**Crane pendant control station**

**Who and why**
- Overhead-crane builders and maintenance crews need a control station that hangs from the hoist. The operator walks with it, holds it in one hand and drives hoist and travel with the thumb.

**What it must do**
- Four direction buttons, slow then fast, each returning to off; an emergency stop.
- Opposite directions never on together, even with 50 N on both buttons.
- The stop latches at 15 to 45 N and frees with at most a quarter turn. It never gives a stop signal without latching. Its contact opens at least 3 mm in total.
- Thumb force: slow up to 12 N, fast up to 25 N, with a step that can be felt.
- Buttons at least 25 mm across for gloves, shielded from knocks; the stop easy to strike.

**Must fit**
- Operator holes to IEC 60947-5-1: 22.3 to 22.7 mm, notch 3.2 mm wide, at least 24.1 mm across.
- Control cable 10.5 to 15 mm thick, eight cores of 1.5 mm².
- A separate steel support wire, so that the cable carries no weight.

**Limits**
- 400 x 75 x 110 mm without cable; 0.7 kg.
- 4 A at 250 V, AC-15.
- Support point 150 N when the unit is towed; thumb 100 N; palm blow on the stop 250 N.
- IP65, oil, outdoor use, −15 to +60 °C.

**Business**
- 20,000 a year; a middle-priced product.
- We are a general electrical-controls maker with machining, sheet metal, presses, plastics and assembly. Regular suppliers cover castings, rubber, springs, extrusions, printed prototypes, plating, fasteners and seals.

**Design reasoning**

**What a hanging control has to take**

Three loads matter. Towing pulls 150 N on the support point, a thumb can press a button with 100 N, and a palm can hit the stop with 250 N. None of them may pass through a contact or a terminal. Each operator therefore gets a solid end stop, and cable and support wire get separate anchors.

**One row, in a case one hand can close on**

Two columns of buttons would be shorter. At the 75 mm width limit, though, two 29 mm buttons at 32 mm pitch take 61 mm and leave 7 mm a side. A sealed side wall needs 3.5 mm of that, so guard walls and 8.7 mm screw bosses have no room. I put all five operators in one row at 32 mm pitch, in a case 65 mm wide and 277 mm long.

The buttons sit in a scalloped channel whose walls rise to their tops. The stop stands 23 mm above those walls. Five finger scallops, 4 mm deep, shape the back. The deepest switch well, the stop's, reaches to within 0.7 mm of the scallops' inner wall, and that sets the depth.

**Eight cores decide the circuit and the case**

A separate fast signal for each direction would need ten cores: feed, stop return, four slow and four fast. Sharing one fast signal per motion needs eight. A metal case would want an earth as a ninth, so the case is flame-retardant ABS.

**Two speeds under one thumb**

A plunger pushes a plate that carries two sprung contact bridges and a sprung bar.

- The slow bridge lands at 3.7 mm.
- The bar lands at 4.7 mm and gives the felt step.
- The fast bridge lands at 5.2 mm.
- The plunger's head meets a shoulder in its guide at 6 mm, so the thumb's 100 N ends there.

The forces follow from the spring rates: 0.23 N/mm for the button spring, 0.29 return, 0.39 contact and 1.16 step. At the slow contact they add up to 2.2 + 3.1 + 1.4 = 6.7 N. At full stroke they reach 2.7 + 3.8 + 2.3 + 5.0 + 1.7 = 15.5 N.

A sliding seal on the plunger is the simple way to keep water out. But the springs return the button with only 3.4 N at the top of the stroke, and seal friction would eat into that. A nitrile boot with 0.8 mm walls flexes instead. I estimate that it adds 2 to 3 N.

**Keeping opposite directions apart**

One see-saw lever per motion would exclude the opposite direction by itself, but it needs an oblong opening and the brief fixes round holes. I keep separate buttons and put a rocker under each opposed pair of pushers. Its level tips lie 3.25 mm below the resting pushers, so with upright pushers the two strokes can add up to 6.5 mm at most. Two slow contacts would need 7.4 mm.

**A stop that must not half-work**

In a plain push-and-latch stop the contact would open at 2.5 mm and the catch would hold at 4.4 mm. A push that ended between the two would stop the crane and then release it. I use a trigger action:

- The head first compresses a spring by 2.8 mm, then drives a striker rigidly against two sprung catches.
- The catches' crest lies at 2 mm of striker travel, with the contact still closed.
- Past the crest the spring fires the striker on to 4.4 mm.

The spring alone must not cross the crest. It gives 0.89 N/mm x 11.3 mm = 10 N. The catches resist with 2 x 7.1 N x tan 35° = 9.9 N before friction, and the switch adds about 2 N.

A clockwise twist clears the striker's lips from the catches at about 54° of the 70° available. One spring lifts the head and another turns it back. The 250 N blow ends on the body's collar. Its notches leave about 68 mm² of rim, so the pressure is 250 / 68 = 3.7 MPa.

**Water out, pull off the terminals**

The shells squeeze a 2 mm gasket to 1.5 mm, which is 25%. An O-ring seals each of the six case screws. Boots seal four panel holes and a flat seal the fifth. An O-ring on the stop's shaft, in a retainer welded into the body, keeps the latch dry.

The cable sleeve is cut back bead by bead to suit the cable. A ribbed clamp stands 2 mm off its bosses on a 10.8 mm cable, so it can still tighten on a thinner one. The support ring hangs in a 4.5 mm thick lug with about 4.5 mm of material ahead of the hole: 150 / (2 x 4.5 x 4.5) = 3.7 MPa in shear.

**Processes for 20,000 a year**

- **Plastics:** injection moulding, with draft and cored bosses. Plungers and striker are acetal, pushers PBT, the stop's catches plain nylon. Guides, nuts and switch housings are glass-filled nylon.
- **Rubber:** sleeve, boots and gasket are pressed. The flat seal is cut from sheet.
- **Conductors:** brass strip, stamped. Holes keep at least a strip thickness from the edges.
- **Springs:** coiled stainless wire.
- **Bought:** screws, wire clamps, silver-nickel contact rivets, O-rings, washer and split ring.

**Order of assembly**

1. Rivet the contacts, load the switch housings and stake them shut.
2. Build the stop, welding the retainer over catches and striker. Wind the head 70° onto its twist spring, then fit stem and screw from below.
3. Build the buttons: guide, spring, plunger, boot, face.
4. Fit the operators and nuts in the front shell, then the switch units and links.
5. Add ring, sleeve, clamp, gasket and O-rings, and close the rear shell.

The installer threads, clamps and wires the cable, and ties the support wire shorter than the cable.

**Check against the brief**

| Target | Verdict |
|---|---|
| 400 x 75 x 110 mm | Met: about 347 x 65 x 92 mm; 98 mm deep with the ring upright |
| 0.7 kg | Met: about 0.5 kg |
| Slow and fast, return to off | Met: 3.7 and 5.2 mm; springs return plunger and pusher |
| Opposites never on together | Not shown: 6.5 against 7.4 mm leaves out the pushers' tilt, see below; to be tested at 50 N each |
| Thumb 12 and 25 N | Springs give up to 7.6 N in slow before the felt step, and 15.5 N at full stroke; the step adds 3.0 x 1.16 = 3.5 N; to be tested with boots and gloves |
| Stop 15 to 45 N | About 25 N without friction, estimated 35 N with it; to be tested |
| No stop signal without latching | Missed if the trigger spring breaks or the head is held twisted; see below |
| Quarter turn | Met: 70° |
| Stop opens 3 mm | Met: 2 x 1.9 = 3.8 mm, 3.5 mm after the catches' play |
| Buttons 25 mm, shielded | Width open: 28.5 mm over the boot, but only the 17.5 mm face drives the plunger; the buyer must say which counts; if the face does, it must grow to 25 mm. Walls level with the tops to within about 0.5 mm; knocks to be tested |
| Stop easy to strike | Met: 32 mm head, standing proud |
| Operator holes | Met: 22.5 mm, notch 3.2 mm wide to 24.2 mm |
| Cable and eight cores | Met: sleeve bore 10.2 to 15.6 mm, a terminal for each core |
| Separate support wire | Met: own ring and lug |
| 150, 100 and 250 N | Low stresses at lug and collar; split ring to be worked out; all to be tested |
| 4 A at 250 V; IP65; oil; temperature | To be tested |
| Outdoor use | Open: the ABS shells and button faces and the PC stop head need sunlight-proof grades |
| Middle price | Not costed |

These are the weak spots. All stay open, and each must be settled before release:

- With both buttons of a pair held down, each open gap can shrink to 0.45 mm. But the rocker bears off centre, so each pusher can tilt by its 0.5 mm of play over 12.4 mm, which lowers the slow contact, 12 mm away, by 0.48 mm. Both could close: the pushers need closer guides.
- If the trigger spring breaks, a full push still opens the stop's contact, because the head drives the striker 3.2 mm. It would not latch. The head's stroke must grow from 6 mm to more than 2.8 + 4.4 = 7.2 mm, so that the head alone drives the striker into the latch; the switch below needs that room too, so the case may get deeper. With the spring broken, a push that ends between 2.5 and 4.4 mm of striker travel would still stop the crane and let go.
- A push on the stop while its head is held twisted past about 54° opens the contact but does not latch. The head must turn the striker only once it has latched, and a spring of the striker's own must turn it back as it rises, even with the head still held. None of this may ever block the push, which has to be tried on samples at every angle of the head.
- The return spring works at about 680 MPa at full stroke, so its life needs a test. If it breaks, nothing else lifts the pusher clear of its slow contact; a second spring or a link to the plunger must.
- The twist spring gives about 88 N mm against an estimated 40 to 50 N mm of friction, which must be measured at −15 °C.
- At each panel notch the seal under a button's flange is only about 0.9 mm wide; flange and boot need to grow there.

The model that follows has none of these changes yet, and they hold up its release: a stop that lets go by itself, for one, can let the crane move again.

design.py (build123d, millimetres) builds the pieces and their assembly, and ends with product, the parts list, where each made piece names the folder of its shop programs. Its other words: bodies: what moves as one, the first standing still; joins: how the copies of a body hold; joints: a tree, each at 0 in the pose drawn; stops: copies that meet at the end of a range; followers: pushed along until they touch; springs: their two ends; order: each copy with the way it comes from, and how far; show: about six seconds of the product at work; stands: false if it is held, hung or bolted down; bends: pressed aside as the other moves; yearly: how many are made in a year; spec: the ratings, loads, sizes and flows of such a product; harnesses: wires and cables with their ends, holds and runs, cut to length. Part 1 of 2:

FILE: design.py
"""Crane pendant: four two-speed buttons in two interlocked pairs, and a twist-release emergency stop."""
from contextlib import contextmanager
from functools import cache
from math import copysign, cos, radians, sin, tan

from build123d import *


DRAFT, CASE_DRAFT, PLAY, SNAP_PLAY = 0.6, 1.5, 0.15, 0.2

# Case
LENGTH, HALF, FOOT_HALF, NECK_HALF = 277, 32.5, 24, 17.5
WAIST_X, SHOULDER_X = 75, 204
SEAM, PANEL, TOP, NECK_TOP = 31.5, 52.5, 61, 70
LEAN, EDGE_R, CHANNEL_HALF, CUSP_Y = 23, 3, 22, 13.5
WALL, SIDE = 3, 3.5  # the side walls hold the gasket's groove
PITCH, FIRST_X = 32, 47
*BUTTON_X, STOP_X = OPERATOR_X = [FIRST_X + PITCH * i for i in range(5)]
GRIPS, GRIP_X, GRIP_PITCH, GRIP_DEPTH, GRIP_R = 5, 74, 23.75, 4, 14
LUG_X, LUG_Z, LUG_R, LUG_T, LUG_HOLE = 246.5, 71.5, 5.5, 4.5, 5
RING_R, RING_PITCH, RING_TURNS, RING_SWING = 12, 1.35, 1.9, -13
RING_W, RING_T, RING_EDGE = 2.1, 1.3, 0.4  # flat wire, coiled on edge
HOLE, NOTCH_W, NOTCH_ACROSS = 22.5, 3.2, 24.2  # keyed 22 mm mounting hole to IEC 60947-5-1
GROOVE_W, GROOVE_DEPTH, GASKET_W, GASKET_H, TONGUE_H = 1.6, 2.3, 1, 2, 0.8  # 25% squeeze
END_RIM, NIBS = 1.5, 16  # the rims are so much wider at the sloping ends; nibs keep the gasket in its groove
CASE_SCREWS = [(x, s * y) for x, y in ((21, 17.5), (127, 23), (234, 15)) for s in (1, -1)]
CASE_SEAT, TOWER, TOWER_D = 12, 39.5, 8.7
SCREW_SEAL, SCREW_SEAL_SEAT, SCREW_SEAL_DEPTH = (4, 1), 5.9, 0.8  # each boss grips its O-ring by the outside
SMALL_PILOT, LARGE_PILOT = 2.5, 2.9  # for ST2.9 and ST3.5 tapping screws

# Cable entry: ENTRY lies on the neck's end face, with z along the sleeve
ENTRY = Pos(LENGTH, 0, SEAM) * Rot(0, 90 - LEAN, 0) * Pos(-22.5, 0, 0)
ENTRY_R, ENTRY_SQUEEZE, ENTRY_WALL, ENTRY_SKEW = 11.5, 0.5, SIDE * cos(radians(LEAN)), SIDE * sin(radians(LEAN))
ENTRY_HOLE = Pos(ENTRY_SKEW / 2, 0)  # cored along the case, it crosses the leaning wall askew
SLEEVE_L, SLEEVE_ROOT, SLEEVE_TIP, BEADS, BEAD_PITCH, BEAD_R = 83, 15.25, 6.5, 4, 9.5, 1.3
THROAT_R, SLEEVE_LIP = 7.8, 3  # the lip is wider than the room round the cable that it could fold into
CABLE_D = 10.8  # 8 x 1.5 mm2; the clamp, and the sleeve cut back bead by bead, take 10.5 to 15 mm
CLAMP_IN, JACKET_IN = 24, 66
CLAMP_AT = (ENTRY * Pos(0, 0, -CLAMP_IN)).position
CLAMP_Y, CLAMP_Z, CLAMP_T, CLAMP_W, JAW_T, JAW_R = 13, 43, 4, 8, 2.4, CABLE_D / 2 - 0.5
CLAMP_BOSS = CLAMP_Z + 2  # the bosses stand back, so that the screws tighten the clamp on the cable

# Operators
SHANK_R, SHANK_END, THREAD_PITCH, NUT_H = 11, -10.5, 1.5, 5  # M22 x 1.5
RUBBER, SQUEEZED, STRETCH, MEMBRANE = 1, 0.8, 0.3, 0.8
BOOT_R, BOOT_H, FACE_R, FACE_Z, FACE_SEAT_R, FACE_RIM = 14.25, 8.5, 8.75, 6.7, 7.4, 7.8
FLANGE_R, HUB_R, PLUNGER_TOP = 13.9, 4.8, FACE_Z - MEMBRANE
EYE_R, HUB_Z = HUB_R + 0.9, PLUNGER_TOP - 1.6  # the gland that squeezes the boot's inner bead by 25%
STROKE, SLOW, STEP, FAST = 6, 3.7, 4.7, 5.2  # travel to the shoulder, the first contact, the felt step, the second contact
PLUNGER_R, PLUNGER_FLATS, PLUNGER_HEAD, GUIDE_FLOOR, BARB_H, PRONG = 4.5, 7.6, 3.2, -9, 2, -2.5
HEAD_R, HEAD_SKIRT, HEAD_ROOF, HEAD_TOP, HEAD_RIBS, RIB_H = 16, 12.5, 29, 31.5, 20, 6

# The stop's trigger action. The head loads the trigger spring over LOST, then drives the striker to the catches' CREST.
# From there the spring fires the striker on by itself: it opens the contact at NC_OPENS and is caught at LATCH
STOP_STROKE, LOST, CREST, NC_OPENS, LATCH = 6, 2.8, 2, 2.5, 4.4
TWIST, WIND_UP, HEAD_LUGS = 70, 70, 21
COLLAR_R, COLLAR_BORE, STOP_FLOOR, STOP_BORE, STOP_TUBE = 14.1, 12.4, 3, 5.4, -6
CATCH, CATCH_Z, NOSE_H, RAMP, CATCH_POCKET, CATCH_BACK, CATCH_WALL = 5.9, 6, 1.1, 35, 7.5, 10.5, 12.25
STRIKER_R, STRIKER_FOOT, STRIKER_FLOOR, STRIKER_TOP = 5.3, -6.5, -1.1, CATCH_Z + LATCH
LIP_R, LIP_W, LIP_Z, LIP_ROOM = 6.6, 5, CATCH_Z + NOSE_H + CREST, 6.8
SHAFT_R, SHAFT_END, KEY_W = 4, 9.4, 1.4
STEM_R, STEM_FLATS, STEM_SEAT, STEM_FLANGE, STEM_TOP = 2.45, 6, -3.7, -2.4, SHAFT_END + 2
SEAL_CORD, GLAND_R, GLAND_Z, WASHER_Z = 1.5, 5.3, 11.6, 13.6  # 13% squeeze
WASHER_BORE, WASHER_D, WASHER_T = 9, 15, 0.5
RETAINER_Z, RETAINER_T, RETAINER_GRIP = 9.1, 2, 0.04
ARBOR_BORE, ARBOR_R, ARBOR_TOP = 7.7, 9, 17
COIL_R, COIL_WIRE, COIL_PITCH, COIL_TURNS, COIL_BEND, COIL_LEG, COIL_Z = 10.8, 1.2, 3.35, 4, 2.4, 2.4, 14.9

# Switch blocks: z = 0 on top of their covers
BLOCK_Z = PANEL + SHANK_END - 0.5  # the blocks sit on their bosses, clear of the guides
PAIR_X = [x + PITCH / 2 for x in BUTTON_X[::2]]
BLOCK_L, BLOCK_W, BLOCK_WALL, CHAMBER_W, DECK, DECK_T, BRIM = 59.5, 35, 1.6, 16.6, -20, 3, 1.8
BLOCK_SCREWS, BLOCK_SEAT, PEGS = [(0, 14), (0, -14)], -24, [(16, 13.5), (-16, -13.5)]
PEG_D, PEG_HEAD, PEG_HEAD_H = 2.4, 4, 0.8
TIE_X, TIE_Y = BLOCK_L / 2 + 1.5, -6.5
RELIEF_R, RELIEF_Z = PLUNGER_R + 0.8, -BARB_H - STROKE - 1
PUSHER_L, PUSHER_T, PUSHER_FOOT, POLE, LOADING, LEAD_IN = 23.4, 4.4, -17.4, 7.5, 5, 0.6
STRIP, BRIDGE_T, TIP_D, TIP_H, RIVET_D, TAIL_D, TAIL_H = 1.6, 1, 3.5, 0.7, 1.6, 2.4, 0.4
BRIDGE_L, BRIDGE_W, WAIST, BAR_T, PIP_D, PIP_H = 15.8, 5.4, 4.1, 2, 2.4, 0.5
CONTACT_Y, SCREW_Y, FINGER_W, FINGER_Y, SPINE_Y, TAB_Y, COLLAR_H = 5.6, 13.5, 7, 3, (6, 9.5), 17.3, 1.4
PLATE, PLATE_T, PLATE_HOLE, PLATE_HEEL, WIRE_GAP = 7, 0.8, 3.2, 0.9, 1.1
SLOW_X, FAST_X = PITCH / 2 + POLE, PITCH / 2 - POLE
SLOW_SEAT, FAST_SEAT, STEP_SEAT = DECK + 2 * TIP_H + SLOW, DECK + 2 * TIP_H + FAST, DECK + STEP
# Fixed conductors: where their contacts and their screws lie along x
TERMINAL = (0,), (0,)
FAST_RAIL = (-FAST_X, FAST_X), (-FAST_X,)
COMMON_RAIL = (-SLOW_X, -FAST_X, FAST_X, SLOW_X), (-SLOW_X, SLOW_X)
# The two strokes of a pair add up to 2 x ROCKER_GAP at most: less than two first contacts need
ROCKER_ARM, ROCKER_R, ROCKER_T, ROCKER_GAP, TRUNNION, TRUNNION_R = 11.5, 1.5, 3.8, 3.25, 10, 1.9
PIVOT = PUSHER_FOOT - ROCKER_GAP - ROCKER_R
NC_Z = BLOCK_Z - 2  # the stop's block stands clear of the striker's foot at full stroke
NC_TOP = PANEL + STRIKER_FOOT - NC_Z
NC_DECK, NC_L, NC_PUSHER_L, NC_NECK, NC_FOOT, NC_NOTCH = -2, 19, 14, 10, -16.2, 6.4
NC_SCREWS, NC_PEGS = [(14, 14), (-14, -14)], [(-7, 13.5), (7, -13.5)]
NC_SEAT = NC_DECK - STRIP - 2 * TIP_H

# Coil springs: wire, outside, active coils, free length, fitted length
SPRINGS = {
    "Button spring": (0.7, 15.3, 3, 18, PLUNGER_HEAD - GUIDE_FLOOR),
    "Return spring": (0.4, 4.3, 13, 21, 14),
    "Contact spring": (0.35, 4, 7, 11.5, 8),
    "Step spring": (0.45, 4, 7, 11.5, 8.5),
    "Stop spring": (0.8, 11, 4, 23.5, HEAD_ROOF - WASHER_Z - WASHER_T),
    "Trigger spring": (0.6, 6.3, 7, 19, SHAFT_END - STRIKER_FLOOR),
    "Catch spring": (0.5, 4.2, 3, 5.4, CATCH_WALL - CATCH_POCKET),
}
FITTED = {name: sizes[-1] for name, sizes in SPRINGS.items()}

CUT, KEEP = Mode.SUBTRACT, Mode.INTERSECT
HALF_TURN, FLIP = Rot(0, 0, 180), Rot(180, 0, 0)


@contextmanager
def drafted(z0, z1, mode=Mode.ADD, angle=DRAFT, plane=Plane.XY):
    """A sketch at height z0, extruded to z1 and narrowing on the way by the draft angle."""
    base = plane.offset(z0)
    with BuildSketch(base) as sketch:
        yield sketch
    solids = [Solid.extrude(face, base.z_dir * (z1 - z0)) for face in sketch.sketch.faces()]
    if angle:
        solids = [s.draft(s.faces().filter_by(base, reverse=True), base, angle if z1 > z0 else -angle) for s in solids]
    add(solids, mode=mode)


@contextmanager
def turned(mode=Mode.ADD):
    """A sketch in radius and height, revolved about z."""
    with BuildSketch(Plane.XZ) as sketch:
        yield sketch
    revolve(sketch.sketch, Axis.Z, mode=mode)


def outline(*points):
    Polygon(*points, align=None)


def circles(d, *places):
    with Locations(*places):
        Circle(d / 2)


def rectangles(w, h, *places, mode=Mode.ADD):
    with Locations(*places):
        Rectangle(w, h, mode=mode)


def at_x(shapes, *xs):
    return shapes.filter_by(lambda s: any(abs(s.center().X - x) < 0.1 for x in xs))


# ---------------------------------------------------------------- Case


def between_ends(inset, mode=KEEP):
    rectangles(LENGTH - 2 * (inset + END_RIM), 3 * HALF, (LENGTH / 2, 0), mode=mode)


@cache
def plan(inset=0, corner=0):
    """The case's outline at the seam; with a corner radius, an edge of the seal, which stands back at the ends."""
    with BuildSketch() as s:
        with BuildLine():
            Polyline((LENGTH, 0), (LENGTH, NECK_HALF), (SHOULDER_X, HALF), (WAIST_X, HALF))
            TangentArc((WAIST_X, HALF), (0, FOOT_HALF), tangent=(-1, 0))
            Line((0, FOOT_HALF), (0, 0))
            mirror(about=Plane.XZ)
        make_face()
        fillet(at_x(s.vertices(), SHOULDER_X), 30)
        if inset:
            offset(amount=-inset)
        if corner:
            between_ends(inset)
            fillet(at_x(s.vertices(), inset + END_RIM, LENGTH - inset - END_RIM), corner)
    return s.sketch


def seal_band(width):
    """Sketches a band along the middle of the rim."""
    add(plan((SIDE - width) / 2, 2 + width / 2))
    add(plan((SIDE + width) / 2, 2 - width / 2), mode=CUT)


@cache
def channel(grow=0):
    """The scalloped hollow in which the buttons sit, with a ramp at each end."""
    r, cusps = CHANNEL_HALF, [x + PITCH / 2 for x in BUTTON_X]
    foot, neck, end, sky = 25, 202, 265, NECK_TOP + 12
    with BuildPart() as p:
        with drafted(PANEL - WALL - 1, sky, angle=-4) as s:
            with BuildLine() as edge:
                Line((-5, 0), (-5, 12))
                TangentArc((FIRST_X, r), (-5, 12), tangent=(-1, 0))
                for x in cusps:
                    for side in (1, -1):
                        TangentArc((x - side * PITCH / 2, r), (x, CUSP_Y), tangent=(side, 0))
                Polyline((STOP_X, r), (SHOULDER_X, r), (LENGTH, 6), (LENGTH, 0))
                mirror(about=Plane.XZ)
            make_face(edge.edges())
            fillet(at_x(s.vertices(), SHOULDER_X), 40)
            if grow:
                offset(amount=grow, kind=Kind.INTERSECTION)
        fillet(at_x(p.edges(), *cusps), 3)
        with BuildSketch(Plane.XZ) as s:
            with Locations((0, -grow)):
                outline((0, TOP + 3), (foot, PANEL), (neck, PANEL), (end, NECK_TOP + 3), (end, sky + 1), (0, sky + 1))
            fillet(at_x(s.vertices(), foot, neck), 30)
        extrude(amount=HALF, both=True, mode=KEEP)
        if not grow:
            fillet([e for e in p.edges() if 1 < e.center().X < end - 1 and e.bounding_box().max.Z < sky - 1 and abs(e.center().Y) > 1], 2.5)
    return p.part


@cache
def front_body(wall=0, side=0):
    """The front shell's outside; with walls, the room in it."""
    hollow, crown, rise = channel(wall), WAIST_X - 10, SHOULDER_X - 6
    foot = (3.5 + side, TOP - 2 - wall)
    neck = (LENGTH - side - (NECK_TOP - wall - SEAM) * tan(radians(LEAN)), NECK_TOP - wall)
    with BuildPart() as p:
        with BuildSketch(Plane.XY.offset(SEAM)):
            add(plan(side))
        extrude(amount=45)
        draft([f for f in p.faces() if abs(f.normal_at().Y) > 0.5], Plane.XY.offset(SEAM), CASE_DRAFT)
        with BuildSketch(Plane.XZ) as s:
            with BuildLine():
                Polyline(foot, (side, SEAM), (LENGTH - side, SEAM), neck, (rise, TOP - wall), (crown, TOP - wall))
                TangentArc((crown, TOP - wall), foot, tangent=(-1, 0))
            make_face()
            fillet(at_x(s.vertices(), rise), 30)
            fillet(at_x(s.vertices(), neck[0]), 6 - wall)
        extrude(amount=HALF + 1, both=True, mode=KEEP)
        fillet(p.edges().filter_by(lambda e: e.center().Z > SEAM + 1), 1 if wall else EDGE_R)
        add(hollow, mode=CUT)
        if not wall:
            fillet(p.edges(Select.NEW), 2.5)
    return p.part


@cache
def rear_body(wall=0, side=0):
    """The rear shell's outside; with walls, the room in it."""
    band, ends = SEAM - 2.5, side - wall
    with BuildPart() as p:
        with BuildSketch(Plane.XY.offset(SEAM)):
            add(plan(side))
        extrude(amount=-SEAM - 1)
        draft([f for f in p.faces() if abs(f.normal_at().Y) > 0.5], Plane.XY.offset(SEAM), -CASE_DRAFT)
        with BuildSketch(Plane.XZ) as s:
            outline((ends - 0.2, SEAM + 4), (ends + 0.2, band), (23.5, 0), (SHOULDER_X, 0), (LENGTH - 4, 17),
                    (LENGTH - ends - 0.2, band), (LENGTH - ends + 0.2, SEAM + 4))
            with Locations([(GRIP_X + GRIP_PITCH * i, GRIP_DEPTH - GRIP_R) for i in range(GRIPS)]):
                Circle(GRIP_R, mode=CUT)
            fillet([v for v in s.vertices() if v.Y < SEAM and not FIRST_X < v.X < SHOULDER_X + 1], 5.5)
            fillet([v for v in s.vertices() if FIRST_X < v.X < SHOULDER_X - 1], 5)
            fillet(at_x(s.vertices(), SHOULDER_X), 60)
            if wall:
                offset(amount=-wall)
        extrude(amount=HALF + 1, both=True, mode=KEEP)
        fillet(p.edges().filter_by(lambda e: e.center().Z < SEAM - 0.1 and abs(e.center().Y) > 1), 1 if wall else EDGE_R)
    return p.part


def cable_seat(side, flare, r=JAW_R, mode=CUT):
    """Cuts a vee jaw of the clamp, above (1) or below (-1) the cable, that bites into the jacket."""
    flank = [Vector(x, r).rotate(Axis.Z, flare) for x in (0, 20)]
    with BuildSketch(Plane(ENTRY)) as s:
        Circle(r)
        outline(*[(side * v.X, -side * v.Y) for v in flank], *[(side * v.X, side * v.Y) for v in flank[::-1]])
    extrude(s.sketch, -60, mode=mode)


def boss_webs():
    """Sketches the ribs that tie the case screws' bosses to the side walls."""
    rectangles(1.5, 8, *[(x, y + copysign(6, y)) for x, y in CASE_SCREWS])


def make_front_shell():
    mounts = [(x + u, v) for x in PAIR_X for u, v in BLOCK_SCREWS]
    stop_mounts = [(STOP_X + u, v) for u, v in NC_SCREWS]
    clamps = [(CLAMP_AT.X, s * CLAMP_Y) for s in (1, -1)]
    with BuildPart() as bosses:
        with drafted(CLAMP_BOSS, NECK_TOP, angle=-DRAFT):
            rectangles(JAW_T, 2 * CLAMP_Y, (CLAMP_AT.X, 0))
            circles(7, *clamps)
        cable_seat(1, 55)
        with drafted(TOWER, NECK_TOP, angle=-DRAFT):
            circles(TOWER_D, *CASE_SCREWS)
            boss_webs()
        for z, places in ((BLOCK_Z, mounts), (NC_Z, stop_mounts)):
            with drafted(z, PANEL - 1, angle=-DRAFT):
                circles(6.2, *places)
    with BuildPart() as room:
        add(front_body(WALL, SIDE))
        with drafted(SEAM, NECK_TOP, KEEP, CASE_DRAFT):
            between_ends(SIDE, Mode.ADD)
        add(bosses, mode=CUT)
    with BuildPart() as lug:
        with BuildSketch(Plane.XZ) as s:
            with Locations((LUG_X, LUG_Z)):
                outline((-14, -12), (9, -12), (9, -3), (1.5, 14))
            fillet(s.vertices().sort_by(Axis.Y)[-1], LUG_R)
        extrude(amount=LUG_T / 2, both=True)
        draft(lug.faces().filter_by(Axis.Y), Plane.XY.offset(LUG_Z), CASE_DRAFT)
        fillet(lug.edges().filter_by(lambda e: abs(e.center().Y) > 1 and e.center().Z > LUG_Z - 7), 0.8)
    with BuildPart() as p:
        add([front_body(), lug.part])
        add(room, mode=CUT)
        with drafted(SEAM, SEAM + GROOVE_DEPTH, CUT, 0):
            seal_band(GROOVE_W)
        with drafted(TOWER, TOWER + SCREW_SEAL_DEPTH, CUT, 0):
            circles(SCREW_SEAL_SEAT, *CASE_SCREWS)
        with drafted(PANEL, PANEL - WALL, CUT, 0):
            circles(HOLE, *[(x, 0) for x in OPERATOR_X])
            rectangles(4, NOTCH_W, *[(x + NOTCH_ACROSS - HOLE / 2 - 2, 0) for x in OPERATOR_X])
        with BuildSketch(Plane(ENTRY * ENTRY_HOLE)):
            Circle(ENTRY_R)
        extrude(amount=SIDE + 1, dir=(-1, 0, 0), mode=CUT)
        with Locations((LUG_X, 0, LUG_Z)):
            Cylinder(LUG_HOLE / 2, 2 * LUG_T, rotation=(90, 0, 0), mode=CUT)
        for d, places, mouth, top in ((SMALL_PILOT, mounts + stop_mounts, NC_Z, PANEL - 2), (LARGE_PILOT, clamps, CLAMP_BOSS, TOP + WALL),
                                      (LARGE_PILOT, CASE_SCREWS[:2], TOWER, PANEL), (LARGE_PILOT, CASE_SCREWS[2:], TOWER, TOP - 2)):
            with drafted(mouth, top, CUT):
                circles(d, *places)
    return p.part


def make_rear_shell():
    with BuildPart() as room:  # screw towers
        add(rear_body(WALL, SIDE))
        with drafted(SEAM, 0, KEEP, CASE_DRAFT):
            between_ends(SIDE, Mode.ADD)
        with drafted(SEAM, 0, CUT, -DRAFT):
            circles(TOWER_D, *CASE_SCREWS)
            boss_webs()
        with drafted(CASE_SEAT + 2.5, 0, CUT, -DRAFT):
            circles(11.5, *CASE_SCREWS)
    with BuildPart() as p:
        add(rear_body())
        add(room, mode=CUT)
        with drafted(SEAM, TOWER):
            circles(TOWER_D, *CASE_SCREWS)
        with drafted(SEAM, SEAM + TONGUE_H, angle=0):
            seal_band(GASKET_W)
        for d, end in ((7.2, -1), (3.7, TOWER)):
            with drafted(CASE_SEAT, end, CUT, -DRAFT):
                circles(d, *CASE_SCREWS)
    return p.part


def make_gasket():
    middle = plan(SIDE / 2, 2).wire()
    with BuildPart() as p:
        with drafted(0, GASKET_H, angle=0):
            seal_band(GASKET_W)
            circles(GROOVE_W + 0.2, *[middle @ ((i + 0.5) / NIBS) for i in range(NIBS)])
    return p.part


def make_sleeve():
    neck, mouth, lip = ENTRY_R + ENTRY_SQUEEZE, CABLE_D / 2 - STRETCH, ENTRY_R + SLEEVE_LIP
    with BuildPart() as flange:  # folded through the hole before the cable goes in
        with turned():
            outline((0, -4.5), (ENTRY_R - 0.5, -4.5), (lip, -2), (lip, 0), (0, 0))
    with BuildPart() as p:
        with BuildSketch(ENTRY_HOLE):
            Circle(neck)
        extrude(amount=SIDE, dir=(-ENTRY_SKEW, 0, -ENTRY_WALL))
        add(Pos(-ENTRY_SKEW / 2, 0, -ENTRY_WALL) * flange.part)
        Hole(THROAT_R)
        with turned():
            outline((SLEEVE_ROOT, 0), (SLEEVE_TIP, SLEEVE_L), (mouth, SLEEVE_L), (mouth, SLEEVE_L - 7), (THROAT_R - 0.5, SLEEVE_L - 31), (THROAT_R, 0))
            beads = [SLEEVE_L - BEAD_R - 0.1 - BEAD_PITCH * i for i in range(BEADS)]
            circles(2 * BEAD_R, *[(SLEEVE_ROOT + (SLEEVE_TIP - SLEEVE_ROOT) * z / SLEEVE_L, z) for z in beads])
    return p.part


def make_cable_clamp():
    with BuildPart() as grooves:  # they leave three ribs in the saddle
        with drafted(CLAMP_Z, 20):
            rectangles(2, 2 * CLAMP_Y, (CLAMP_AT.X - 1.7, 0), (CLAMP_AT.X + 1.7, 0))
        cable_seat(-1, 30, JAW_R + 0.8, KEEP)
    with BuildPart() as p:
        with Locations(ENTRY):
            Cylinder(JAW_R + CLAMP_T + 0.5, 120)
        with drafted(CLAMP_Z, CLAMP_Z - CLAMP_T, angle=0):
            rectangles(2 * CLAMP_W, 4 * CLAMP_Y, (CLAMP_AT.X, 0))
        with drafted(CLAMP_Z, 20, KEEP), Locations((CLAMP_AT.X, 0)):
            SlotCenterToCenter(2 * CLAMP_Y, CLAMP_W, rotation=90)
            with GridLocations(0, 2 * CLAMP_Y, 1, 2):
                Circle(1.9, mode=CUT)
        cable_seat(-1, 30)
        add(grooves, mode=CUT)
    return p.part.translate((-CLAMP_AT.X, 0, -CLAMP_Z), transform=True)


# ---------------------------------------------------------------- Direction buttons


def shank_key():
    """The key that lies in the panel hole's notch."""
    with drafted(-0.1, 0.2 - WALL, angle=0):
        rectangles(2.5, NOTCH_W - 2 * PLAY, (SHANK_R + 0.4, 0))


def make_guide():
    stop, funnel = PLUNGER_HEAD - STROKE, [(11.8, 3), (8.5, 0)]  # the boot folds down into the funnel
    with BuildPart() as p:
        with turned() as s:
            outline((0, SHANK_END), (SHANK_R, SHANK_END), (SHANK_R, SQUEEZED), (FLANGE_R, SQUEEZED), (FLANGE_R, 3), *funnel,
                    (8.3, GUIDE_FLOOR), (6.7, GUIDE_FLOOR), (6.55, stop), (0, stop))
            fillet([s.vertices().sort_by_distance(corner)[0] for corner in funnel], 2)
        with drafted(SHANK_END, stop, CUT, -DRAFT):
            Circle(PLUNGER_R + PLAY)
            Rectangle(PLUNGER_FLATS + 2 * PLAY, 20, mode=KEEP)
        shank_key()
    return p.part


def make_plunger():
    foot, shoulder = BLOCK_Z - PANEL - BARB_H, PRONG + SNAP_PLAY
    with BuildPart() as p:
        with turned():  # two barbs
            outline((0, foot), (PLUNGER_R, foot), (PLUNGER_R + 0.7, SHANK_END - 0.5), (PLUNGER_R + 0.7, SHANK_END), (0, SHANK_END))
        Box(4, 20, 40, mode=KEEP)
        with drafted(foot, PLUNGER_HEAD, angle=0):
            Circle(PLUNGER_R)
            Rectangle(PLUNGER_FLATS, 20, mode=KEEP)
        with drafted(PLUNGER_HEAD, PLUNGER_TOP):
            Circle(8)
        with drafted(PLUNGER_TOP, HUB_Z, CUT, 0):  # gland for the boot's bead
            Circle(EYE_R)
        fillet(p.edges().group_by(Axis.Z)[-1], 0.3)
        with drafted(foot, foot + 8, CUT):  # slits that free the barbed legs
            rectangles(10, 1.2, (0, 2.5), (0, -2.5))
        with drafted(foot, shoulder, CUT):  # keyed socket, with a shoulder for the face's prongs
            Rectangle(3.3, 5.8)
        with drafted(shoulder, HUB_Z, CUT, -DRAFT):
            Rectangle(3, 4.1)
    return p.part


def make_button_face():
    with BuildPart() as p:
        with turned():
            outline((0, FACE_Z), (FACE_SEAT_R, FACE_Z), (FACE_R, FACE_RIM), (FACE_R, BOOT_H), (0, BOOT_H))
        fillet(p.edges().sort_by(Axis.Z)[-1], 0.3)
        with drafted(FACE_Z, HUB_Z):  # this hub spreads the boot's bead against the plunger
            Circle(HUB_R)
        chamfer(p.edges().sort_by(Axis.Z)[0], 0.4)
        with drafted(HUB_Z, FACE_Z, CUT):
            Circle(HUB_R - 1.1)
            Rectangle(2.9, 2 * HUB_R, mode=CUT)
        with drafted(PRONG, FACE_Z, angle=-DRAFT):  # prongs
            rectangles(2.7, 1.2, (0, 1.35), (0, -1.35))
        with BuildSketch(Plane.YZ):
            outline((0.75, PRONG), (0.75, PRONG - BARB_H), (1.8, PRONG - BARB_H), (2.5, PRONG - 0.5), (2.5, PRONG))
            mirror(about=Plane.YZ)
        extrude(amount=1.35, both=True)
    return p.part


def make_boot():
    bore, groove, eye = SHANK_R - STRETCH, FLANGE_R - STRETCH, HUB_R - STRETCH
    pocket, floor, inside, roof = FACE_R + 0.2, FACE_SEAT_R + 0.1, BOOT_R - MEMBRANE, BOOT_H - MEMBRANE
    lip = (SQUEEZED - RUBBER) / 2  # clamped under the guide's flange, it seals the panel hole
    with BuildPart() as p:
        with turned() as s:
            outline((bore, lip), (BOOT_R + 0.2, lip), (BOOT_R + 0.2, 3), (BOOT_R, 3.2), (BOOT_R, BOOT_H), (pocket, BOOT_H), (pocket, FACE_RIM), (floor, FACE_Z),
                    (eye, FACE_Z), (eye, PLUNGER_TOP - 1), (EYE_R, PLUNGER_TOP - 1), (EYE_R, PLUNGER_TOP),  # inner bead
                    (floor + 0.3, PLUNGER_TOP), (pocket + 1.2, roof), (inside, roof), (inside, 3.2), (groove, 3), (groove, lip + RUBBER), (bore, lip + RUBBER))
            for corner, r in (((BOOT_R, BOOT_H), 3.4), ((inside, roof), 3.4 - MEMBRANE), ((pocket, BOOT_H), 0.5), ((BOOT_R, lip), 0.6)):
                fillet(s.vertices().sort_by_distance(corner)[0], r)
    return p.part


def make_panel_nut():
    with BuildPart() as p:
        with drafted(0, NUT_H) as s:
            RegularPolygon(13.5, 8, major_radius=False, rotation=22.5)
            fillet(s.vertices(), 1)
        Hole(SHANK_R)
    return p.part


# ---------------------------------------------------------------- Emergency stop


def collar_bore(z, more=0):
    """Radius and height of a point on the collar's plain, drafted bore."""
    return COLLAR_BORE + more + (z - STOP_FLOOR) * tan(radians(0.8)), z


def make_stop_body():
    top, swept = HEAD_ROOF - STOP_STROKE, radians(TWIST)
    with BuildPart() as p:
        with drafted(STOP_FLOOR, RETAINER_Z):  # channels for the catches
            Rectangle(2 * COLLAR_BORE + 0.4, CATCH + 3.5)
            Rectangle(2 * COLLAR_R, CATCH + 2 * PLAY, mode=CUT)
            Circle(LIP_ROOM + 0.2, mode=CUT)
        with turned() as s:
            outline((9, SHANK_END), (SHANK_R, SHANK_END), (SHANK_R, SQUEEZED), (HEAD_R - 0.3, SQUEEZED), (HEAD_R - 0.3, STOP_FLOOR), (COLLAR_R + 0.25, STOP_FLOOR),
                    (COLLAR_R, top), collar_bore(top), collar_bore(STOP_FLOOR),
                    (LIP_ROOM, STOP_FLOOR), (LIP_ROOM, STOP_FLOOR - 1), (STOP_BORE + 0.05, STOP_FLOOR - 1), (STOP_BORE - 0.05, STOP_TUBE),
                    (6.9, STOP_TUBE), (7, SQUEEZED), (8.85, SQUEEZED))
            fillet(s.vertices().sort_by_distance((HEAD_R, STOP_FLOOR))[0], 1)
        with drafted(top, HEAD_LUGS - STOP_STROKE - 0.5, CUT):  # notches that limit the twist
            with PolarLocations(0, 2):
                outline((0, 8), (8 * sin(swept), 8 * cos(swept)), (20 * sin(swept), 20 * cos(swept)), (0, 20))
            offset(amount=0.95, kind=Kind.INTERSECTION)
        shank_key()
    return p.part


def stem_flange(play=0):
    Circle(SHAFT_R + play)
    Rectangle(2 * STRIKER_R, STEM_FLATS + 2 * play, mode=KEEP)


def make_stop_stem():
    """Screwed to the head's shaft. Its flange holds the striker against the trigger spring, and turns it by two flats."""
    with BuildPart() as p:
        with drafted(STEM_FLANGE, STEM_SEAT):
            stem_flange()
        with drafted(STEM_FLANGE, STEM_TOP):
            Circle(STEM_R)
        with drafted(STEM_TOP, STEM_SEAT, CUT, -DRAFT):
            Circle(1.5)
        with drafted(SHAFT_END, STEM_TOP, CUT, -DRAFT):  # slot for the head's key
            Rectangle(KEY_W + 0.1, 2 * SHAFT_R)
    return p.part


def make_striker():
    with BuildPart() as p:
        with turned():  # two latching lips, ramped below and square above
            outline((0, LIP_Z - 0.7), (LIP_R - 0.7 * tan(radians(RAMP)), LIP_Z - 0.7), (LIP_R, LIP_Z), (LIP_R, STRIKER_TOP), (0, STRIKER_TOP))
        Box(20, LIP_W, 40, mode=KEEP)
        for end in (STRIKER_FOOT, STRIKER_TOP):
            with drafted(LIP_Z, end):
                Circle(STRIKER_R)
        # The bore's steps: the head's shaft lands on the first, the trigger spring stands on the second
        for r, floor in ((SHAFT_R + PLAY, SHAFT_END - LOST), (3.25, STRIKER_FLOOR), (STEM_R + 0.1, STEM_FLANGE)):
            with drafted(floor, STRIKER_TOP, CUT, -DRAFT):
                Circle(r)
        with drafted(STEM_FLANGE, STRIKER_FOOT, CUT, -DRAFT):
            stem_flange(0.1)
    return p.part


def arbor(root, end, hook_y, hook_z):
    """A ring that centres one end of the twist spring, slotted for its hook."""
    with drafted(root, end):
        Circle(ARBOR_R)
        Circle(ARBOR_BORE, mode=CUT)
    with drafted(hook_z, end, CUT, -DRAFT):
        rectangles(4, COIL_WIRE + 0.3, (ARBOR_R, hook_y))


def make_stop_head():
    band = HEAD_TOP - RIB_H
    with BuildPart() as p:
        with turned() as s:  # ribs round the rim
            outline((HEAD_R - 1.5, band), (HEAD_R + 0.5, band), (HEAD_R + 0.3, HEAD_TOP - 0.4), (HEAD_R - 1.5, HEAD_TOP - 0.4))
            fillet(s.vertices().sort_by_distance((HEAD_R + 1, HEAD_TOP))[0], 1.5)
        with drafted(band, HEAD_TOP, KEEP, 2), PolarLocations(HEAD_R, HEAD_RIBS):
            Rectangle(4, 2.8)
        with turned() as s:  # the shaft ends in a lead-in for the seal
            outline((0, HEAD_TOP), (0, SHAFT_END), (SHAFT_R - 0.25, SHAFT_END), (SHAFT_R - 0.02, SHAFT_END + 0.8), (SHAFT_R + 0.16, HEAD_ROOF), (COLLAR_R + 0.3, HEAD_ROOF),
                    (COLLAR_R + 0.5, HEAD_SKIRT), (HEAD_R - 0.15, HEAD_SKIRT), (HEAD_R, band), (HEAD_R - 0.2, HEAD_TOP))
            fillet(s.vertices().sort_by_distance((HEAD_R, HEAD_TOP))[0], 1.5)
        with drafted(HEAD_TOP, HEAD_TOP - 0.4, CUT, 0), PolarLocations(0, 3, 10):  # sunk arrows show the way to twist
            SlotArc(Edge.make_circle(11.5, start_angle=-20, end_angle=40), 1.6)
            add(Face(Wire.make_polygon([(9.8, 0), (11, -4.5), (13.2, 0)])).rotate(Axis.Z, -20))
        arbor(HEAD_ROOF, ARBOR_TOP + STOP_STROKE + 0.3, -COIL_BEND, HEAD_ROOF)
        with drafted(HEAD_ROOF, HEAD_LUGS):  # stop lugs, keyed socket and pilot hole
            rectangles(2, 2.6, (0, 13.6), (0, -13.6))
        with drafted(SHAFT_END, STEM_TOP, CUT):
            Circle(STEM_R - 0.05)
            Rectangle(KEY_W, 2 * SHAFT_R, mode=CUT)
        with drafted(SHAFT_END, HEAD_ROOF, CUT):
            Circle(SMALL_PILOT / 2 + 0.1)
    return p.part


def make_catch():
    """z runs outward from the striker; the ramped nose is its upper half, at -x, so that the lip's thrust passes through its foot."""
    with BuildPart() as p:
        with drafted(CATCH_BACK, STRIKER_R):
            Rectangle(CATCH, CATCH)
        with BuildSketch(Plane.XZ):
            outline((-CATCH, STRIKER_R), (-NOSE_H, STRIKER_R), (-CATCH, STRIKER_R + (CATCH - NOSE_H) * tan(radians(RAMP))))
            outline((0, STRIKER_R), (CATCH, STRIKER_R), (CATCH, LIP_ROOM), (0, LIP_ROOM))
        extrude(amount=CATCH, both=True, mode=CUT)
        with drafted(CATCH_BACK, CATCH_POCKET, CUT):
            Circle(2.25)
    return p.part


def make_retainer():
    """Pushed tight into the collar and laser-welded all round. It holds the catches down and carries the seal, so that the latch stays dry."""
    brim = RETAINER_Z + RETAINER_T
    with BuildPart() as p:
        with turned():
            outline((LIP_ROOM, RETAINER_Z), collar_bore(RETAINER_Z, RETAINER_GRIP), collar_bore(brim, RETAINER_GRIP), (ARBOR_R, brim),
                    (ARBOR_R, GLAND_Z), (GLAND_R + 1.3, GLAND_Z), (GLAND_R + 1.3, WASHER_Z), (GLAND_R, WASHER_Z), (GLAND_R, GLAND_Z),
                    (SHAFT_R + PLAY, GLAND_Z), (SHAFT_R + PLAY, STRIKER_TOP), (LIP_ROOM, STRIKER_TOP))
        arbor(GLAND_Z, ARBOR_TOP, COIL_BEND, COIL_Z - COIL_WIRE / 2 - 0.1)
        with drafted(RETAINER_Z, RETAINER_Z - 2.5):  # pegs beside a channel's wall set its angle
            circles(2, (8.5, CATCH / 2 + 2.85), (-8.5, CATCH / 2 + 2.85))
    return p.part


def make_twist_spring():  # turns the head back; hooked into both arbors, and coiled open to follow the stroke
    inward = Vector(-1, 0, 0)
    with BuildPart() as p:
        with BuildLine():
            coil = Helix(COIL_PITCH, COIL_PITCH * COIL_TURNS, COIL_R, lefthand=True)
            for end, way in ((0, -1), (1, 1)):
                lead = (coil % end) * way
                knee = coil @ end + (lead + inward) * COIL_BEND
                TangentArc(coil @ end, knee, tangent=lead)
                tip = Line(knee, knee + inward * COIL_LEG) @ 1
        with BuildSketch(Plane(tip, z_dir=inward)):
            Circle(COIL_WIRE / 2)
        sweep()
    return p.part


def make_stop_seal():
    with BuildPart() as p:
        with BuildSketch():
            Circle(HEAD_R - 1)
            Circle(SHANK_R, mode=CUT)
        extrude(amount=RUBBER)
    return p.part


# ---------------------------------------------------------------- Switch blocks


@cache
def conductor(contacts, screws):
    """The flat of a terminal or rail: a finger for each contact, a tab for each screw, and a spine that joins them."""
    with BuildSketch() as s:
        for x in contacts:
            end = TAB_Y if x in screws else SPINE_Y[1]
            rectangles(FINGER_W, end - FINGER_Y, (x, (end + FINGER_Y) / 2))
        rectangles(2 * max(contacts) + FINGER_W, SPINE_Y[1] - SPINE_Y[0], (0, sum(SPINE_Y) / 2))
        fillet(s.vertices(), 0.6)
    return s.sketch


def make_terminal(contacts=TERMINAL[0], screws=TERMINAL[1]):
    with BuildPart() as p:
        extrude(conductor(contacts, screws), STRIP)
        with drafted(STRIP, STRIP + COLLAR_H, angle=0):  # drawn collars, tapped M3
            circles(3 + STRIP, *[(x, SCREW_Y) for x in screws])
        with drafted(0, STRIP + COLLAR_H, CUT, 0):
            circles(3, *[(x, SCREW_Y) for x in screws])
            circles(RIVET_D, *[(x, CONTACT_Y) for x in contacts])
    return p.part


def make_fast_rail():
    return make_terminal(*FAST_RAIL)


def make_common_rail():
    return make_terminal(*COMMON_RAIL)


# The conductors of each kind of block, and where they lie in it
PAIR_STRIPS = [(Pos(), COMMON_RAIL), (HALF_TURN, FAST_RAIL), (Pos(-SLOW_X, 0) * HALF_TURN, TERMINAL), (Pos(SLOW_X, 0) * HALF_TURN, TERMINAL)]
NC_STRIPS = [(HALF_TURN, TERMINAL), (Pos(), TERMINAL)]


def contact_places(strips):
    return [place * Pos(x, CONTACT_Y) for place, (contacts, _) in strips for x in contacts]


def screw_places(strips):
    return [place * Pos(x, SCREW_Y) for place, (_, screws) in strips for x in screws]


@cache
def waisted(length):
    """The flat of a bridge or step bar, whose waist runs between the pusher's posts."""
    with BuildSketch() as s:
        Rectangle(BRIDGE_W, length)
        with GridLocations(WAIST + 2, 0, 2, 1):
            Rectangle(2, PUSHER_T + 0.4, mode=CUT)
        fillet(s.vertices(), 0.3)
    return s.sketch


def make_bridge():
    with BuildPart() as p:
        extrude(waisted(BRIDGE_L), BRIDGE_T)
        with drafted(BRIDGE_T, BRIDGE_T + PIP_H, angle=0):  # a half-sheared pip centres the spring
            Circle(PIP_D / 2)
        with drafted(0, PIP_H, CUT, 0):
            Circle(PIP_D / 2)
        with GridLocations(0, 2 * CONTACT_Y, 1, 2):
            Hole(RIVET_D / 2)
    return p.part


def make_step_bar():
    with BuildPart() as p:
        extrude(waisted(11), BAR_T)
        with drafted(BAR_T, BAR_T + PIP_H):
            Circle(PIP_D / 2)
    return p.part


def make_pusher():
    windows = [(-POLE, SLOW_SEAT, BRIDGE_T + FITTED["Contact spring"]), (0, STEP_SEAT, BAR_T + FITTED["Step spring"]), (POLE, FAST_SEAT, BRIDGE_T + FITTED["Contact spring"])]
    end, heel, toe = PUSHER_L / 2, PITCH / 2 - ROCKER_ARM + 1, FAST_SEAT - 1.6
    profile = [(-end, PUSHER_FOOT + LEAD_IN), (LEAD_IN - end, PUSHER_FOOT), (heel, PUSHER_FOOT), (heel, toe), (end - LEAD_IN, toe), (end, toe + LEAD_IN),
               (end, -BARB_H), (-end, -BARB_H)]
    return pusher(profile, windows, PUSHER_FOOT, soles=2)


def make_stop_pusher():
    half = [(NC_PUSHER_L / 2, NC_FOOT), (NC_PUSHER_L / 2, NC_DECK), (NC_NECK / 2, NC_DECK), (NC_NECK / 2, NC_TOP),
            (NC_NOTCH / 2, NC_TOP), (NC_NOTCH / 2, NC_TOP - LOST)]  # the notch clears the head's screw
    return pusher(half + [(-x, z) for x, z in half[::-1]], [(0, NC_SEAT + NC_OPENS, -NC_OPENS - BRIDGE_T - FITTED["Contact spring"])], NC_FOOT)


def pusher(profile, windows, foot, soles=1):
    """A plate whose windows are narrow where a bridge's waist runs and wide where it goes in, with pips for the springs."""
    with BuildPart() as p:
        with drafted(0, PUSHER_T / 2, plane=Plane.XZ):
            outline(*profile)
            for x, seat, height in windows:
                rectangles(WAIST + 2 * PLAY, abs(height), (x, seat + height / 2), mode=CUT)
                rectangles(BRIDGE_W + 2 * PLAY, 2.6, (x, seat + copysign(LOADING, height)), mode=CUT)
        cheek = p.faces().sort_by(Axis.Y)[0]
        chamfer(cheek.edges().filter_by(Axis.X).sort_by(Axis.Z)[:soles], LEAD_IN)  # leads it into the well
        mirror(about=Plane.XZ)
        for x, z, way in [(x, seat + height, -height) for x, seat, height in windows] + [(0, foot, -1)]:
            with drafted(z - copysign(0.2, way), z + copysign(0.8, way), angle=0):
                circles(PIP_D, (x, 0))
    return p.part


def make_rocker():
    with BuildPart() as p:
        with drafted(0, ROCKER_T / 2, plane=Plane.XZ):
            outline((-ROCKER_ARM, 0.5), (-ROCKER_ARM, -1.4), (-3, -5), (3, -5), (ROCKER_ARM, -1.4), (ROCKER_ARM, 0.5))
            circles(2 * ROCKER_R, (-ROCKER_ARM, 0), (ROCKER_ARM, 0))
        mirror(about=Plane.XZ)
        Cylinder(TRUNNION_R, TRUNNION, rotation=(90, 0, 0))
    return p.part


def terminal_seats(strips, deck):
    """On a base: beds for the conductors, and a walled bay for each clamp plate."""
    bay = FINGER_W + 2 * PLAY
    with drafted(deck - DECK_T, deck - DECK_T - 3):
        rectangles(bay + 2.8, 8.6, *[place * Pos(0, -0.6) for place in screw_places(strips)])
    with drafted(deck, deck - STRIP, CUT, 0):
        for place, kind in strips:
            add(place * conductor(*kind))
        offset(amount=PLAY)
        rectangles(bay, 3, *[place * Pos(0, FINGER_Y - CONTACT_Y) for place in contact_places(strips)])
    with drafted(deck, deck - DECK_T - 3, CUT, -DRAFT):
        rectangles(bay + 0.1, 10, *[place * Pos(0, 1.5) for place in screw_places(strips)])
    with drafted(deck, deck - STRIP - TAIL_H - PLAY, CUT, 0):
        circles(TAIL_D + 0.4, *contact_places(strips))


def cover_pegs(places, deck, top, staked):
    """On a base: the pegs that are heat-staked over the cover."""
    with drafted(deck, top if staked else top + PEG_HEAD_H * (PEG_HEAD / PEG_D) ** 2):
        circles(PEG_D, *places)
    if staked:
        with drafted(top, top + PEG_HEAD_H, angle=8):
            circles(PEG_HEAD, *places)


def cover_holes(strips, deck, pegs, screws):
    with drafted(deck, 0, CUT, 0):
        circles(3 + STRIP + 2 * PLAY, *screw_places(strips))
        circles(PEG_D + 0.25, *pegs)
    with drafted(0, deck, CUT, -DRAFT):
        circles(3.2, *screws)


def well(length, deck, floor, *springs):
    """On a base: the well in which pushers and return springs run."""
    with drafted(floor - BLOCK_WALL, deck, angle=-DRAFT):
        RectangleRounded(length + 2 * (PLAY + BLOCK_WALL) - 0.4, PUSHER_T + 2 * (PLAY + BLOCK_WALL), 1)
    with drafted(floor, deck, CUT, -DRAFT):
        Rectangle(length + 2 * PLAY, PUSHER_T + 2 * PLAY)
    with drafted(floor, floor + 6, angle=2):  # pins keep the springs straight
        circles(3.2, *springs)


def make_switch_base(staked=True):
    with BuildPart() as p:
        with drafted(DECK, DECK - DECK_T):
            RectangleRounded(BLOCK_L, BLOCK_W, 1)
        with drafted(DECK, DECK - DECK_T - 3), Locations((TIE_X, TIE_Y)):  # a bridge for the tie that holds the cores
            RectangleRounded(5.4, 8, 0.6)
            rectangles(3, 1.8, (0, 1.9), (0, -1.9), mode=CUT)
        with drafted(DECK - DECK_T, BLOCK_SEAT):
            circles(6, *BLOCK_SCREWS)
        with drafted(DECK - DECK_T, PIVOT - TRUNNION_R - 2):
            RectangleRounded(2 * TRUNNION_R + 3.6, TRUNNION + 3.6, 1)
        well(PITCH + PUSHER_L, DECK, PUSHER_FOOT - FITTED["Return spring"], (PITCH / 2, 0), (-PITCH / 2, 0))
        with drafted(DECK - LEAD_IN, DECK, CUT, -45):  # the well's mouth is wider than the cover's slot
            Rectangle(PITCH + PUSHER_L + 2 * PLAY, PUSHER_T + 2 * PLAY)
        terminal_seats(PAIR_STRIPS, DECK)
        cover_pegs(PEGS, DECK, DECK + BRIM, staked)
        with BuildSketch(Plane.XZ), Locations((0, PIVOT + PLAY + 2)):  # the rocker's bearings
            SlotCenterToCenter(4, 2 * (TRUNNION_R + PLAY), rotation=90)
        extrude(amount=TRUNNION / 2 + PLAY, both=True, mode=CUT)
        with Locations(*BLOCK_SCREWS):
            Cylinder(1.6, 60, mode=CUT)
    return p.part


def make_switch_cover():
    chambers = (PITCH / 2, 0), (-PITCH / 2, 0)
    with BuildPart() as p:
        with drafted(DECK, DECK + BRIM):
            RectangleRounded(BLOCK_L, BLOCK_W, 1)
        with drafted(0, DECK + BRIM, angle=-DRAFT):
            with Locations(*chambers):
                RectangleRounded(PUSHER_L + 2 * (BLOCK_WALL + PLAY), CHAMBER_W + 2 * BLOCK_WALL, 1.5)
            circles(6.2, *BLOCK_SCREWS)
        with drafted(-BARB_H, DECK, CUT, -DRAFT), Locations(*chambers):
            Rectangle(PUSHER_L + 2 * PLAY, CHAMBER_W)
            with GridLocations(POLE, 0, 2, 1):  # ribs guide the pusher and part the poles
                Rectangle(1.5, CHAMBER_W, mode=CUT)
            Rectangle(PUSHER_L + 2 * PLAY, PUSHER_T + 2 * PLAY)
        with drafted(0, -BARB_H, CUT):
            circles(12, *chambers)
        with drafted(-BARB_H, RELIEF_Z, CUT), Locations(*chambers):  # room for the plunger
            Circle(RELIEF_R)
        cover_holes(PAIR_STRIPS, DECK, PEGS, BLOCK_SCREWS)
    return p.part


def nc_plate():
    RectangleRounded(NC_L, BLOCK_W, 1)
    for x, y in NC_SCREWS:
        SlotCenterPoint((0.75 * x, y), (x, y), 6.6)


def make_stop_base(staked=True):
    floor = NC_SEAT - BRIDGE_T - TAIL_H - (STOP_STROKE - NC_OPENS) - 0.8
    with BuildPart() as p:
        with drafted(NC_DECK, NC_DECK - DECK_T):
            nc_plate()
        with drafted(floor - BLOCK_WALL, NC_DECK, angle=-DRAFT):
            RectangleRounded(BRIDGE_W + 0.6 + 2 * BLOCK_WALL, CHAMBER_W + 2.6, 1)
        well(NC_PUSHER_L, NC_DECK, NC_FOOT - FITTED["Return spring"], (0, 0))
        terminal_seats(NC_STRIPS, NC_DECK)
        cover_pegs(NC_PEGS, NC_DECK, 0, staked)
        with drafted(floor, NC_DECK, CUT, -DRAFT):
            Rectangle(BRIDGE_W + 0.6, CHAMBER_W)
        with Locations(*NC_SCREWS):
            Cylinder(1.6, 20, mode=CUT)
    return p.part


def make_stop_cover():
    with BuildPart() as p:
        with drafted(NC_DECK, 0):
            nc_plate()
            Rectangle(NC_NECK + 2 * PLAY, PUSHER_T + 2 * PLAY, mode=CUT)
        with drafted(NC_DECK, NC_DECK + TAIL_H + 0.2, CUT):
            circles(TAIL_D + 0.4, *contact_places(NC_STRIPS))
        cover_holes(NC_STRIPS, NC_DECK, NC_PEGS, NC_SCREWS)
    return p.part


def make_spring(name):
    wire, outer, _, _, fitted = SPRINGS[name]
    with BuildPart() as p:
        with BuildSketch():
            Circle(outer / 2)
            Circle(outer / 2 - wire, mode=CUT)
        extrude(amount=fitted)
    return p.part


# ---------------------------------------------------------------- Bought parts


def make_screw(d, length, head_d, head_h, pointed=True):
    tip, lead = (0.1 * d, 0.8 * d) if pointed else (0.38 * d, 0.12 * d)
    with BuildPart() as p:
        with turned() as s:
            outline((0, -length), (tip, -length), (d / 2, lead - length), (d / 2, 0), (head_d / 2, 0), (head_d / 2, head_h), (0, head_h))
            fillet(s.vertices().sort_by_distance((head_d / 2, head_h))[0], head_h / 2)
        with drafted(head_h, 0.4 * head_h, CUT, 0):
            Rectangle(d, 0.7)
            Rectangle(0.7, d)
    return p.part


def make_split_ring():
    with BuildPart() as p:
        with BuildLine():
            coil = Helix(RING_PITCH, RING_PITCH * RING_TURNS, RING_R)
        with BuildSketch(Plane(coil @ 0, x_dir=(1, 0, 0), z_dir=coil % 0)):
            RectangleRounded(RING_W, RING_T, RING_EDGE)
        sweep(is_frenet=True)
    return p.part


def make_clamp_plate():
    """Captive on its screw. Ribs bite the wire; the turned-up edges fence the strands in and prop the empty side."""
    with BuildPart() as p:
        with drafted(0, PLATE_T + PLATE_HEEL, angle=0):
            RectangleRounded(PLATE, PLATE, 0.4)
        with drafted(PLATE_T, PLATE_T + PLATE_HEEL, CUT, 0):
            Rectangle(PLATE - 1, PLATE)
        with drafted(PLATE_T, PLATE_T + 0.2, angle=30):
            rectangles(PLATE, 0.6, (0, 2.2), (0, -2.2))
        Hole(PLATE_HOLE / 2)
    return p.part


def make_contact_tip(sheet):
    """A contact rivet as set: its shank has swollen to fill the hole."""
    with BuildPart() as p:
        with turned():
            outline((0, -sheet), (RIVET_D / 2, -sheet), (RIVET_D / 2, 0), (TIP_D / 2, 0), (TIP_D / 2, TIP_H - 0.2), (1, TIP_H), (0, TIP_H))
            rectangles(TAIL_D / 2, TAIL_H, (TAIL_D / 4, -sheet - TAIL_H / 2))
    return p.part


def make_seal_washer():
    with BuildPart() as p:
        with drafted(0, WASHER_T, angle=0):
            Circle(WASHER_D / 2)
        Hole(WASHER_BORE / 2)
    return p.part


def make_o_ring(bore, cord):
    with BuildPart() as p:
        Torus((bore + cord) / 2, cord / 2)
    return p.part


# ---------------------------------------------------------------- Assembly

buttons = [Pos(x, 0, PANEL) for x in BUTTON_X]
stop = Pos(STOP_X, 0, PANEL)
pairs = [Pos(x, 0, BLOCK_Z) for x in PAIR_X]
nc = Pos(STOP_X, 0, NC_Z)
pushers = [pair * turn * Pos(-PITCH / 2, 0) for pair in pairs for turn in (Pos(), HALF_TURN)]
catches = [stop * turn * Pos(0, 0, CATCH_Z) * Rot(0, 90, 0) for turn in (Pos(), HALF_TURN)]
bridges = [p * Pos(x, 0, z) for p in pushers for x, z in ((-POLE, SLOW_SEAT), (POLE, FAST_SEAT))] + [nc * Pos(0, 0, NC_SEAT) * FLIP]
decks = [(pair * Pos(0, 0, DECK - STRIP), PAIR_STRIPS) for pair in pairs] + [(nc * Pos(0, 0, NC_DECK - STRIP), NC_STRIPS)]

strips = {name: [deck * place for deck, held in decks for place, k in held if k == kind]
          for name, kind in (("Terminal", TERMINAL), ("Fast rail", FAST_RAIL), ("Common rail", COMMON_RAIL))}
clamps = [deck * place * Pos(0, 0, -WIRE_GAP - PLATE_T) for deck, held in decks for place in screw_places(held)]
clamps[0] *= Pos(0, 0, WIRE_GAP - PLATE_HEEL)  # the spare terminal is screwed down tight
# Every contact tip, with the copy that it is riveted to; those of the stop's terminals look down
moving_tips = [(f"Bridge-{i}", b * Pos(0, y) * FLIP) for i, b in enumerate(bridges, 1) for y in (CONTACT_Y, -CONTACT_Y)]
fixed_tips = [(f"{name}-{i}", place * Pos(x, CONTACT_Y) * (FLIP if i > 4 else Pos(0, 0, STRIP)))
              for name, kind in zip(strips, (TERMINAL, FAST_RAIL, COMMON_RAIL)) for i, place in enumerate(strips[name], 1) for x in kind[0]]
seats = {
    "Button spring": [b * Pos(0, 0, GUIDE_FLOOR) for b in buttons],
    "Return spring": [p * Pos(0, 0, PUSHER_FOOT) * FLIP for p in pushers] + [nc * Pos(0, 0, NC_FOOT) * FLIP],
    "Contact spring": [b * Pos(0, 0, BRIDGE_T) for b in bridges],
    "Step spring": [p * Pos(0, 0, STEP_SEAT + BAR_T) for p in pushers],
    "Stop spring": [stop * Pos(0, 0, WASHER_Z + WASHER_T)],
    "Trigger spring": [stop * Pos(0, 0, STRIKER_FLOOR)],
    "Catch spring": [c * Pos(0, 0, CATCH_POCKET) for c in catches],
}
ring = Pos(LUG_X, 0, LUG_Z) * Rot(0, -3, 0) * Rot(0, 0, RING_SWING) * Pos(RING_R, 0, -RING_PITCH * RING_TURNS / 2)


def copies(piece, places):
    return [place * piece for place in places]


if __name__ == "__main__":
    face = make_button_face()
    assembly = Compound(children=[
        Location() * make_front_shell(),  # Front shell-1
        Location() * make_rear_shell(),  # Rear shell-1
        Pos(0, 0, SEAM + GROOVE_DEPTH - GASKET_H) * make_gasket(),  # Gasket-1
        ENTRY * make_sleeve(),  # Cable sleeve-1
        ring * make_split_ring(),  # Split ring-1
        Pos(CLAMP_AT.X, 0, CLAMP_Z) * make_cable_clamp(),  # Cable clamp-1
        *copies(make_screw(3.5, 22, 6.6, 2.9), [Pos(CLAMP_AT.X, y, CLAMP_Z - CLAMP_T) * FLIP for y in (CLAMP_Y, -CLAMP_Y)]),  # Clamp screw
        *copies(make_screw(3.5, 38, 6.6, 2.9), [Pos(x, y, CASE_SEAT) * FLIP for x, y in CASE_SCREWS]),  # Case screw
        *copies(make_o_ring(*SCREW_SEAL), [Pos(x, y, TOWER + SCREW_SEAL_DEPTH / 2) for x, y in CASE_SCREWS]),  # Screw seal
        *copies(make_guide(), buttons),  # Guide
        *copies(make_plunger(), buttons),  # Plunger
        *copies(make_spring("Button spring"), seats["Button spring"]),  # Button spring
        *copies(make_boot(), buttons),  # Boot
        *copies(face, buttons[::2]),  # Black face
        *copies(face, buttons[1::2]),  # White face
        *copies(make_panel_nut(), [b * Pos(0, 0, -WALL) * FLIP for b in buttons + [stop]]),  # Panel nut
        stop * make_stop_body(),  # Stop body-1
        stop * Pos(0, 0, (SQUEEZED - RUBBER) / 2) * make_stop_seal(),  # Stop seal-1
        stop * make_stop_stem(),  # Stop stem-1
        stop * make_striker(),  # Striker-1
        *copies(make_spring("Trigger spring"), seats["Trigger spring"]),  # Trigger spring
        stop * Pos(0, 0, (GLAND_Z + WASHER_Z) / 2) * make_o_ring(2 * SHAFT_R, SEAL_CORD),  # Stem seal-1
        stop * Pos(0, 0, WASHER_Z) * make_seal_washer(),  # Seal washer-1
        *copies(make_catch(), catches),  # Catch
        *copies(make_spring("Catch spring"), seats["Catch spring"]),  # Catch spring
        stop * make_retainer(),  # Retainer-1
        *copies(make_spring("Stop spring"), seats["Stop spring"]),  # Stop spring
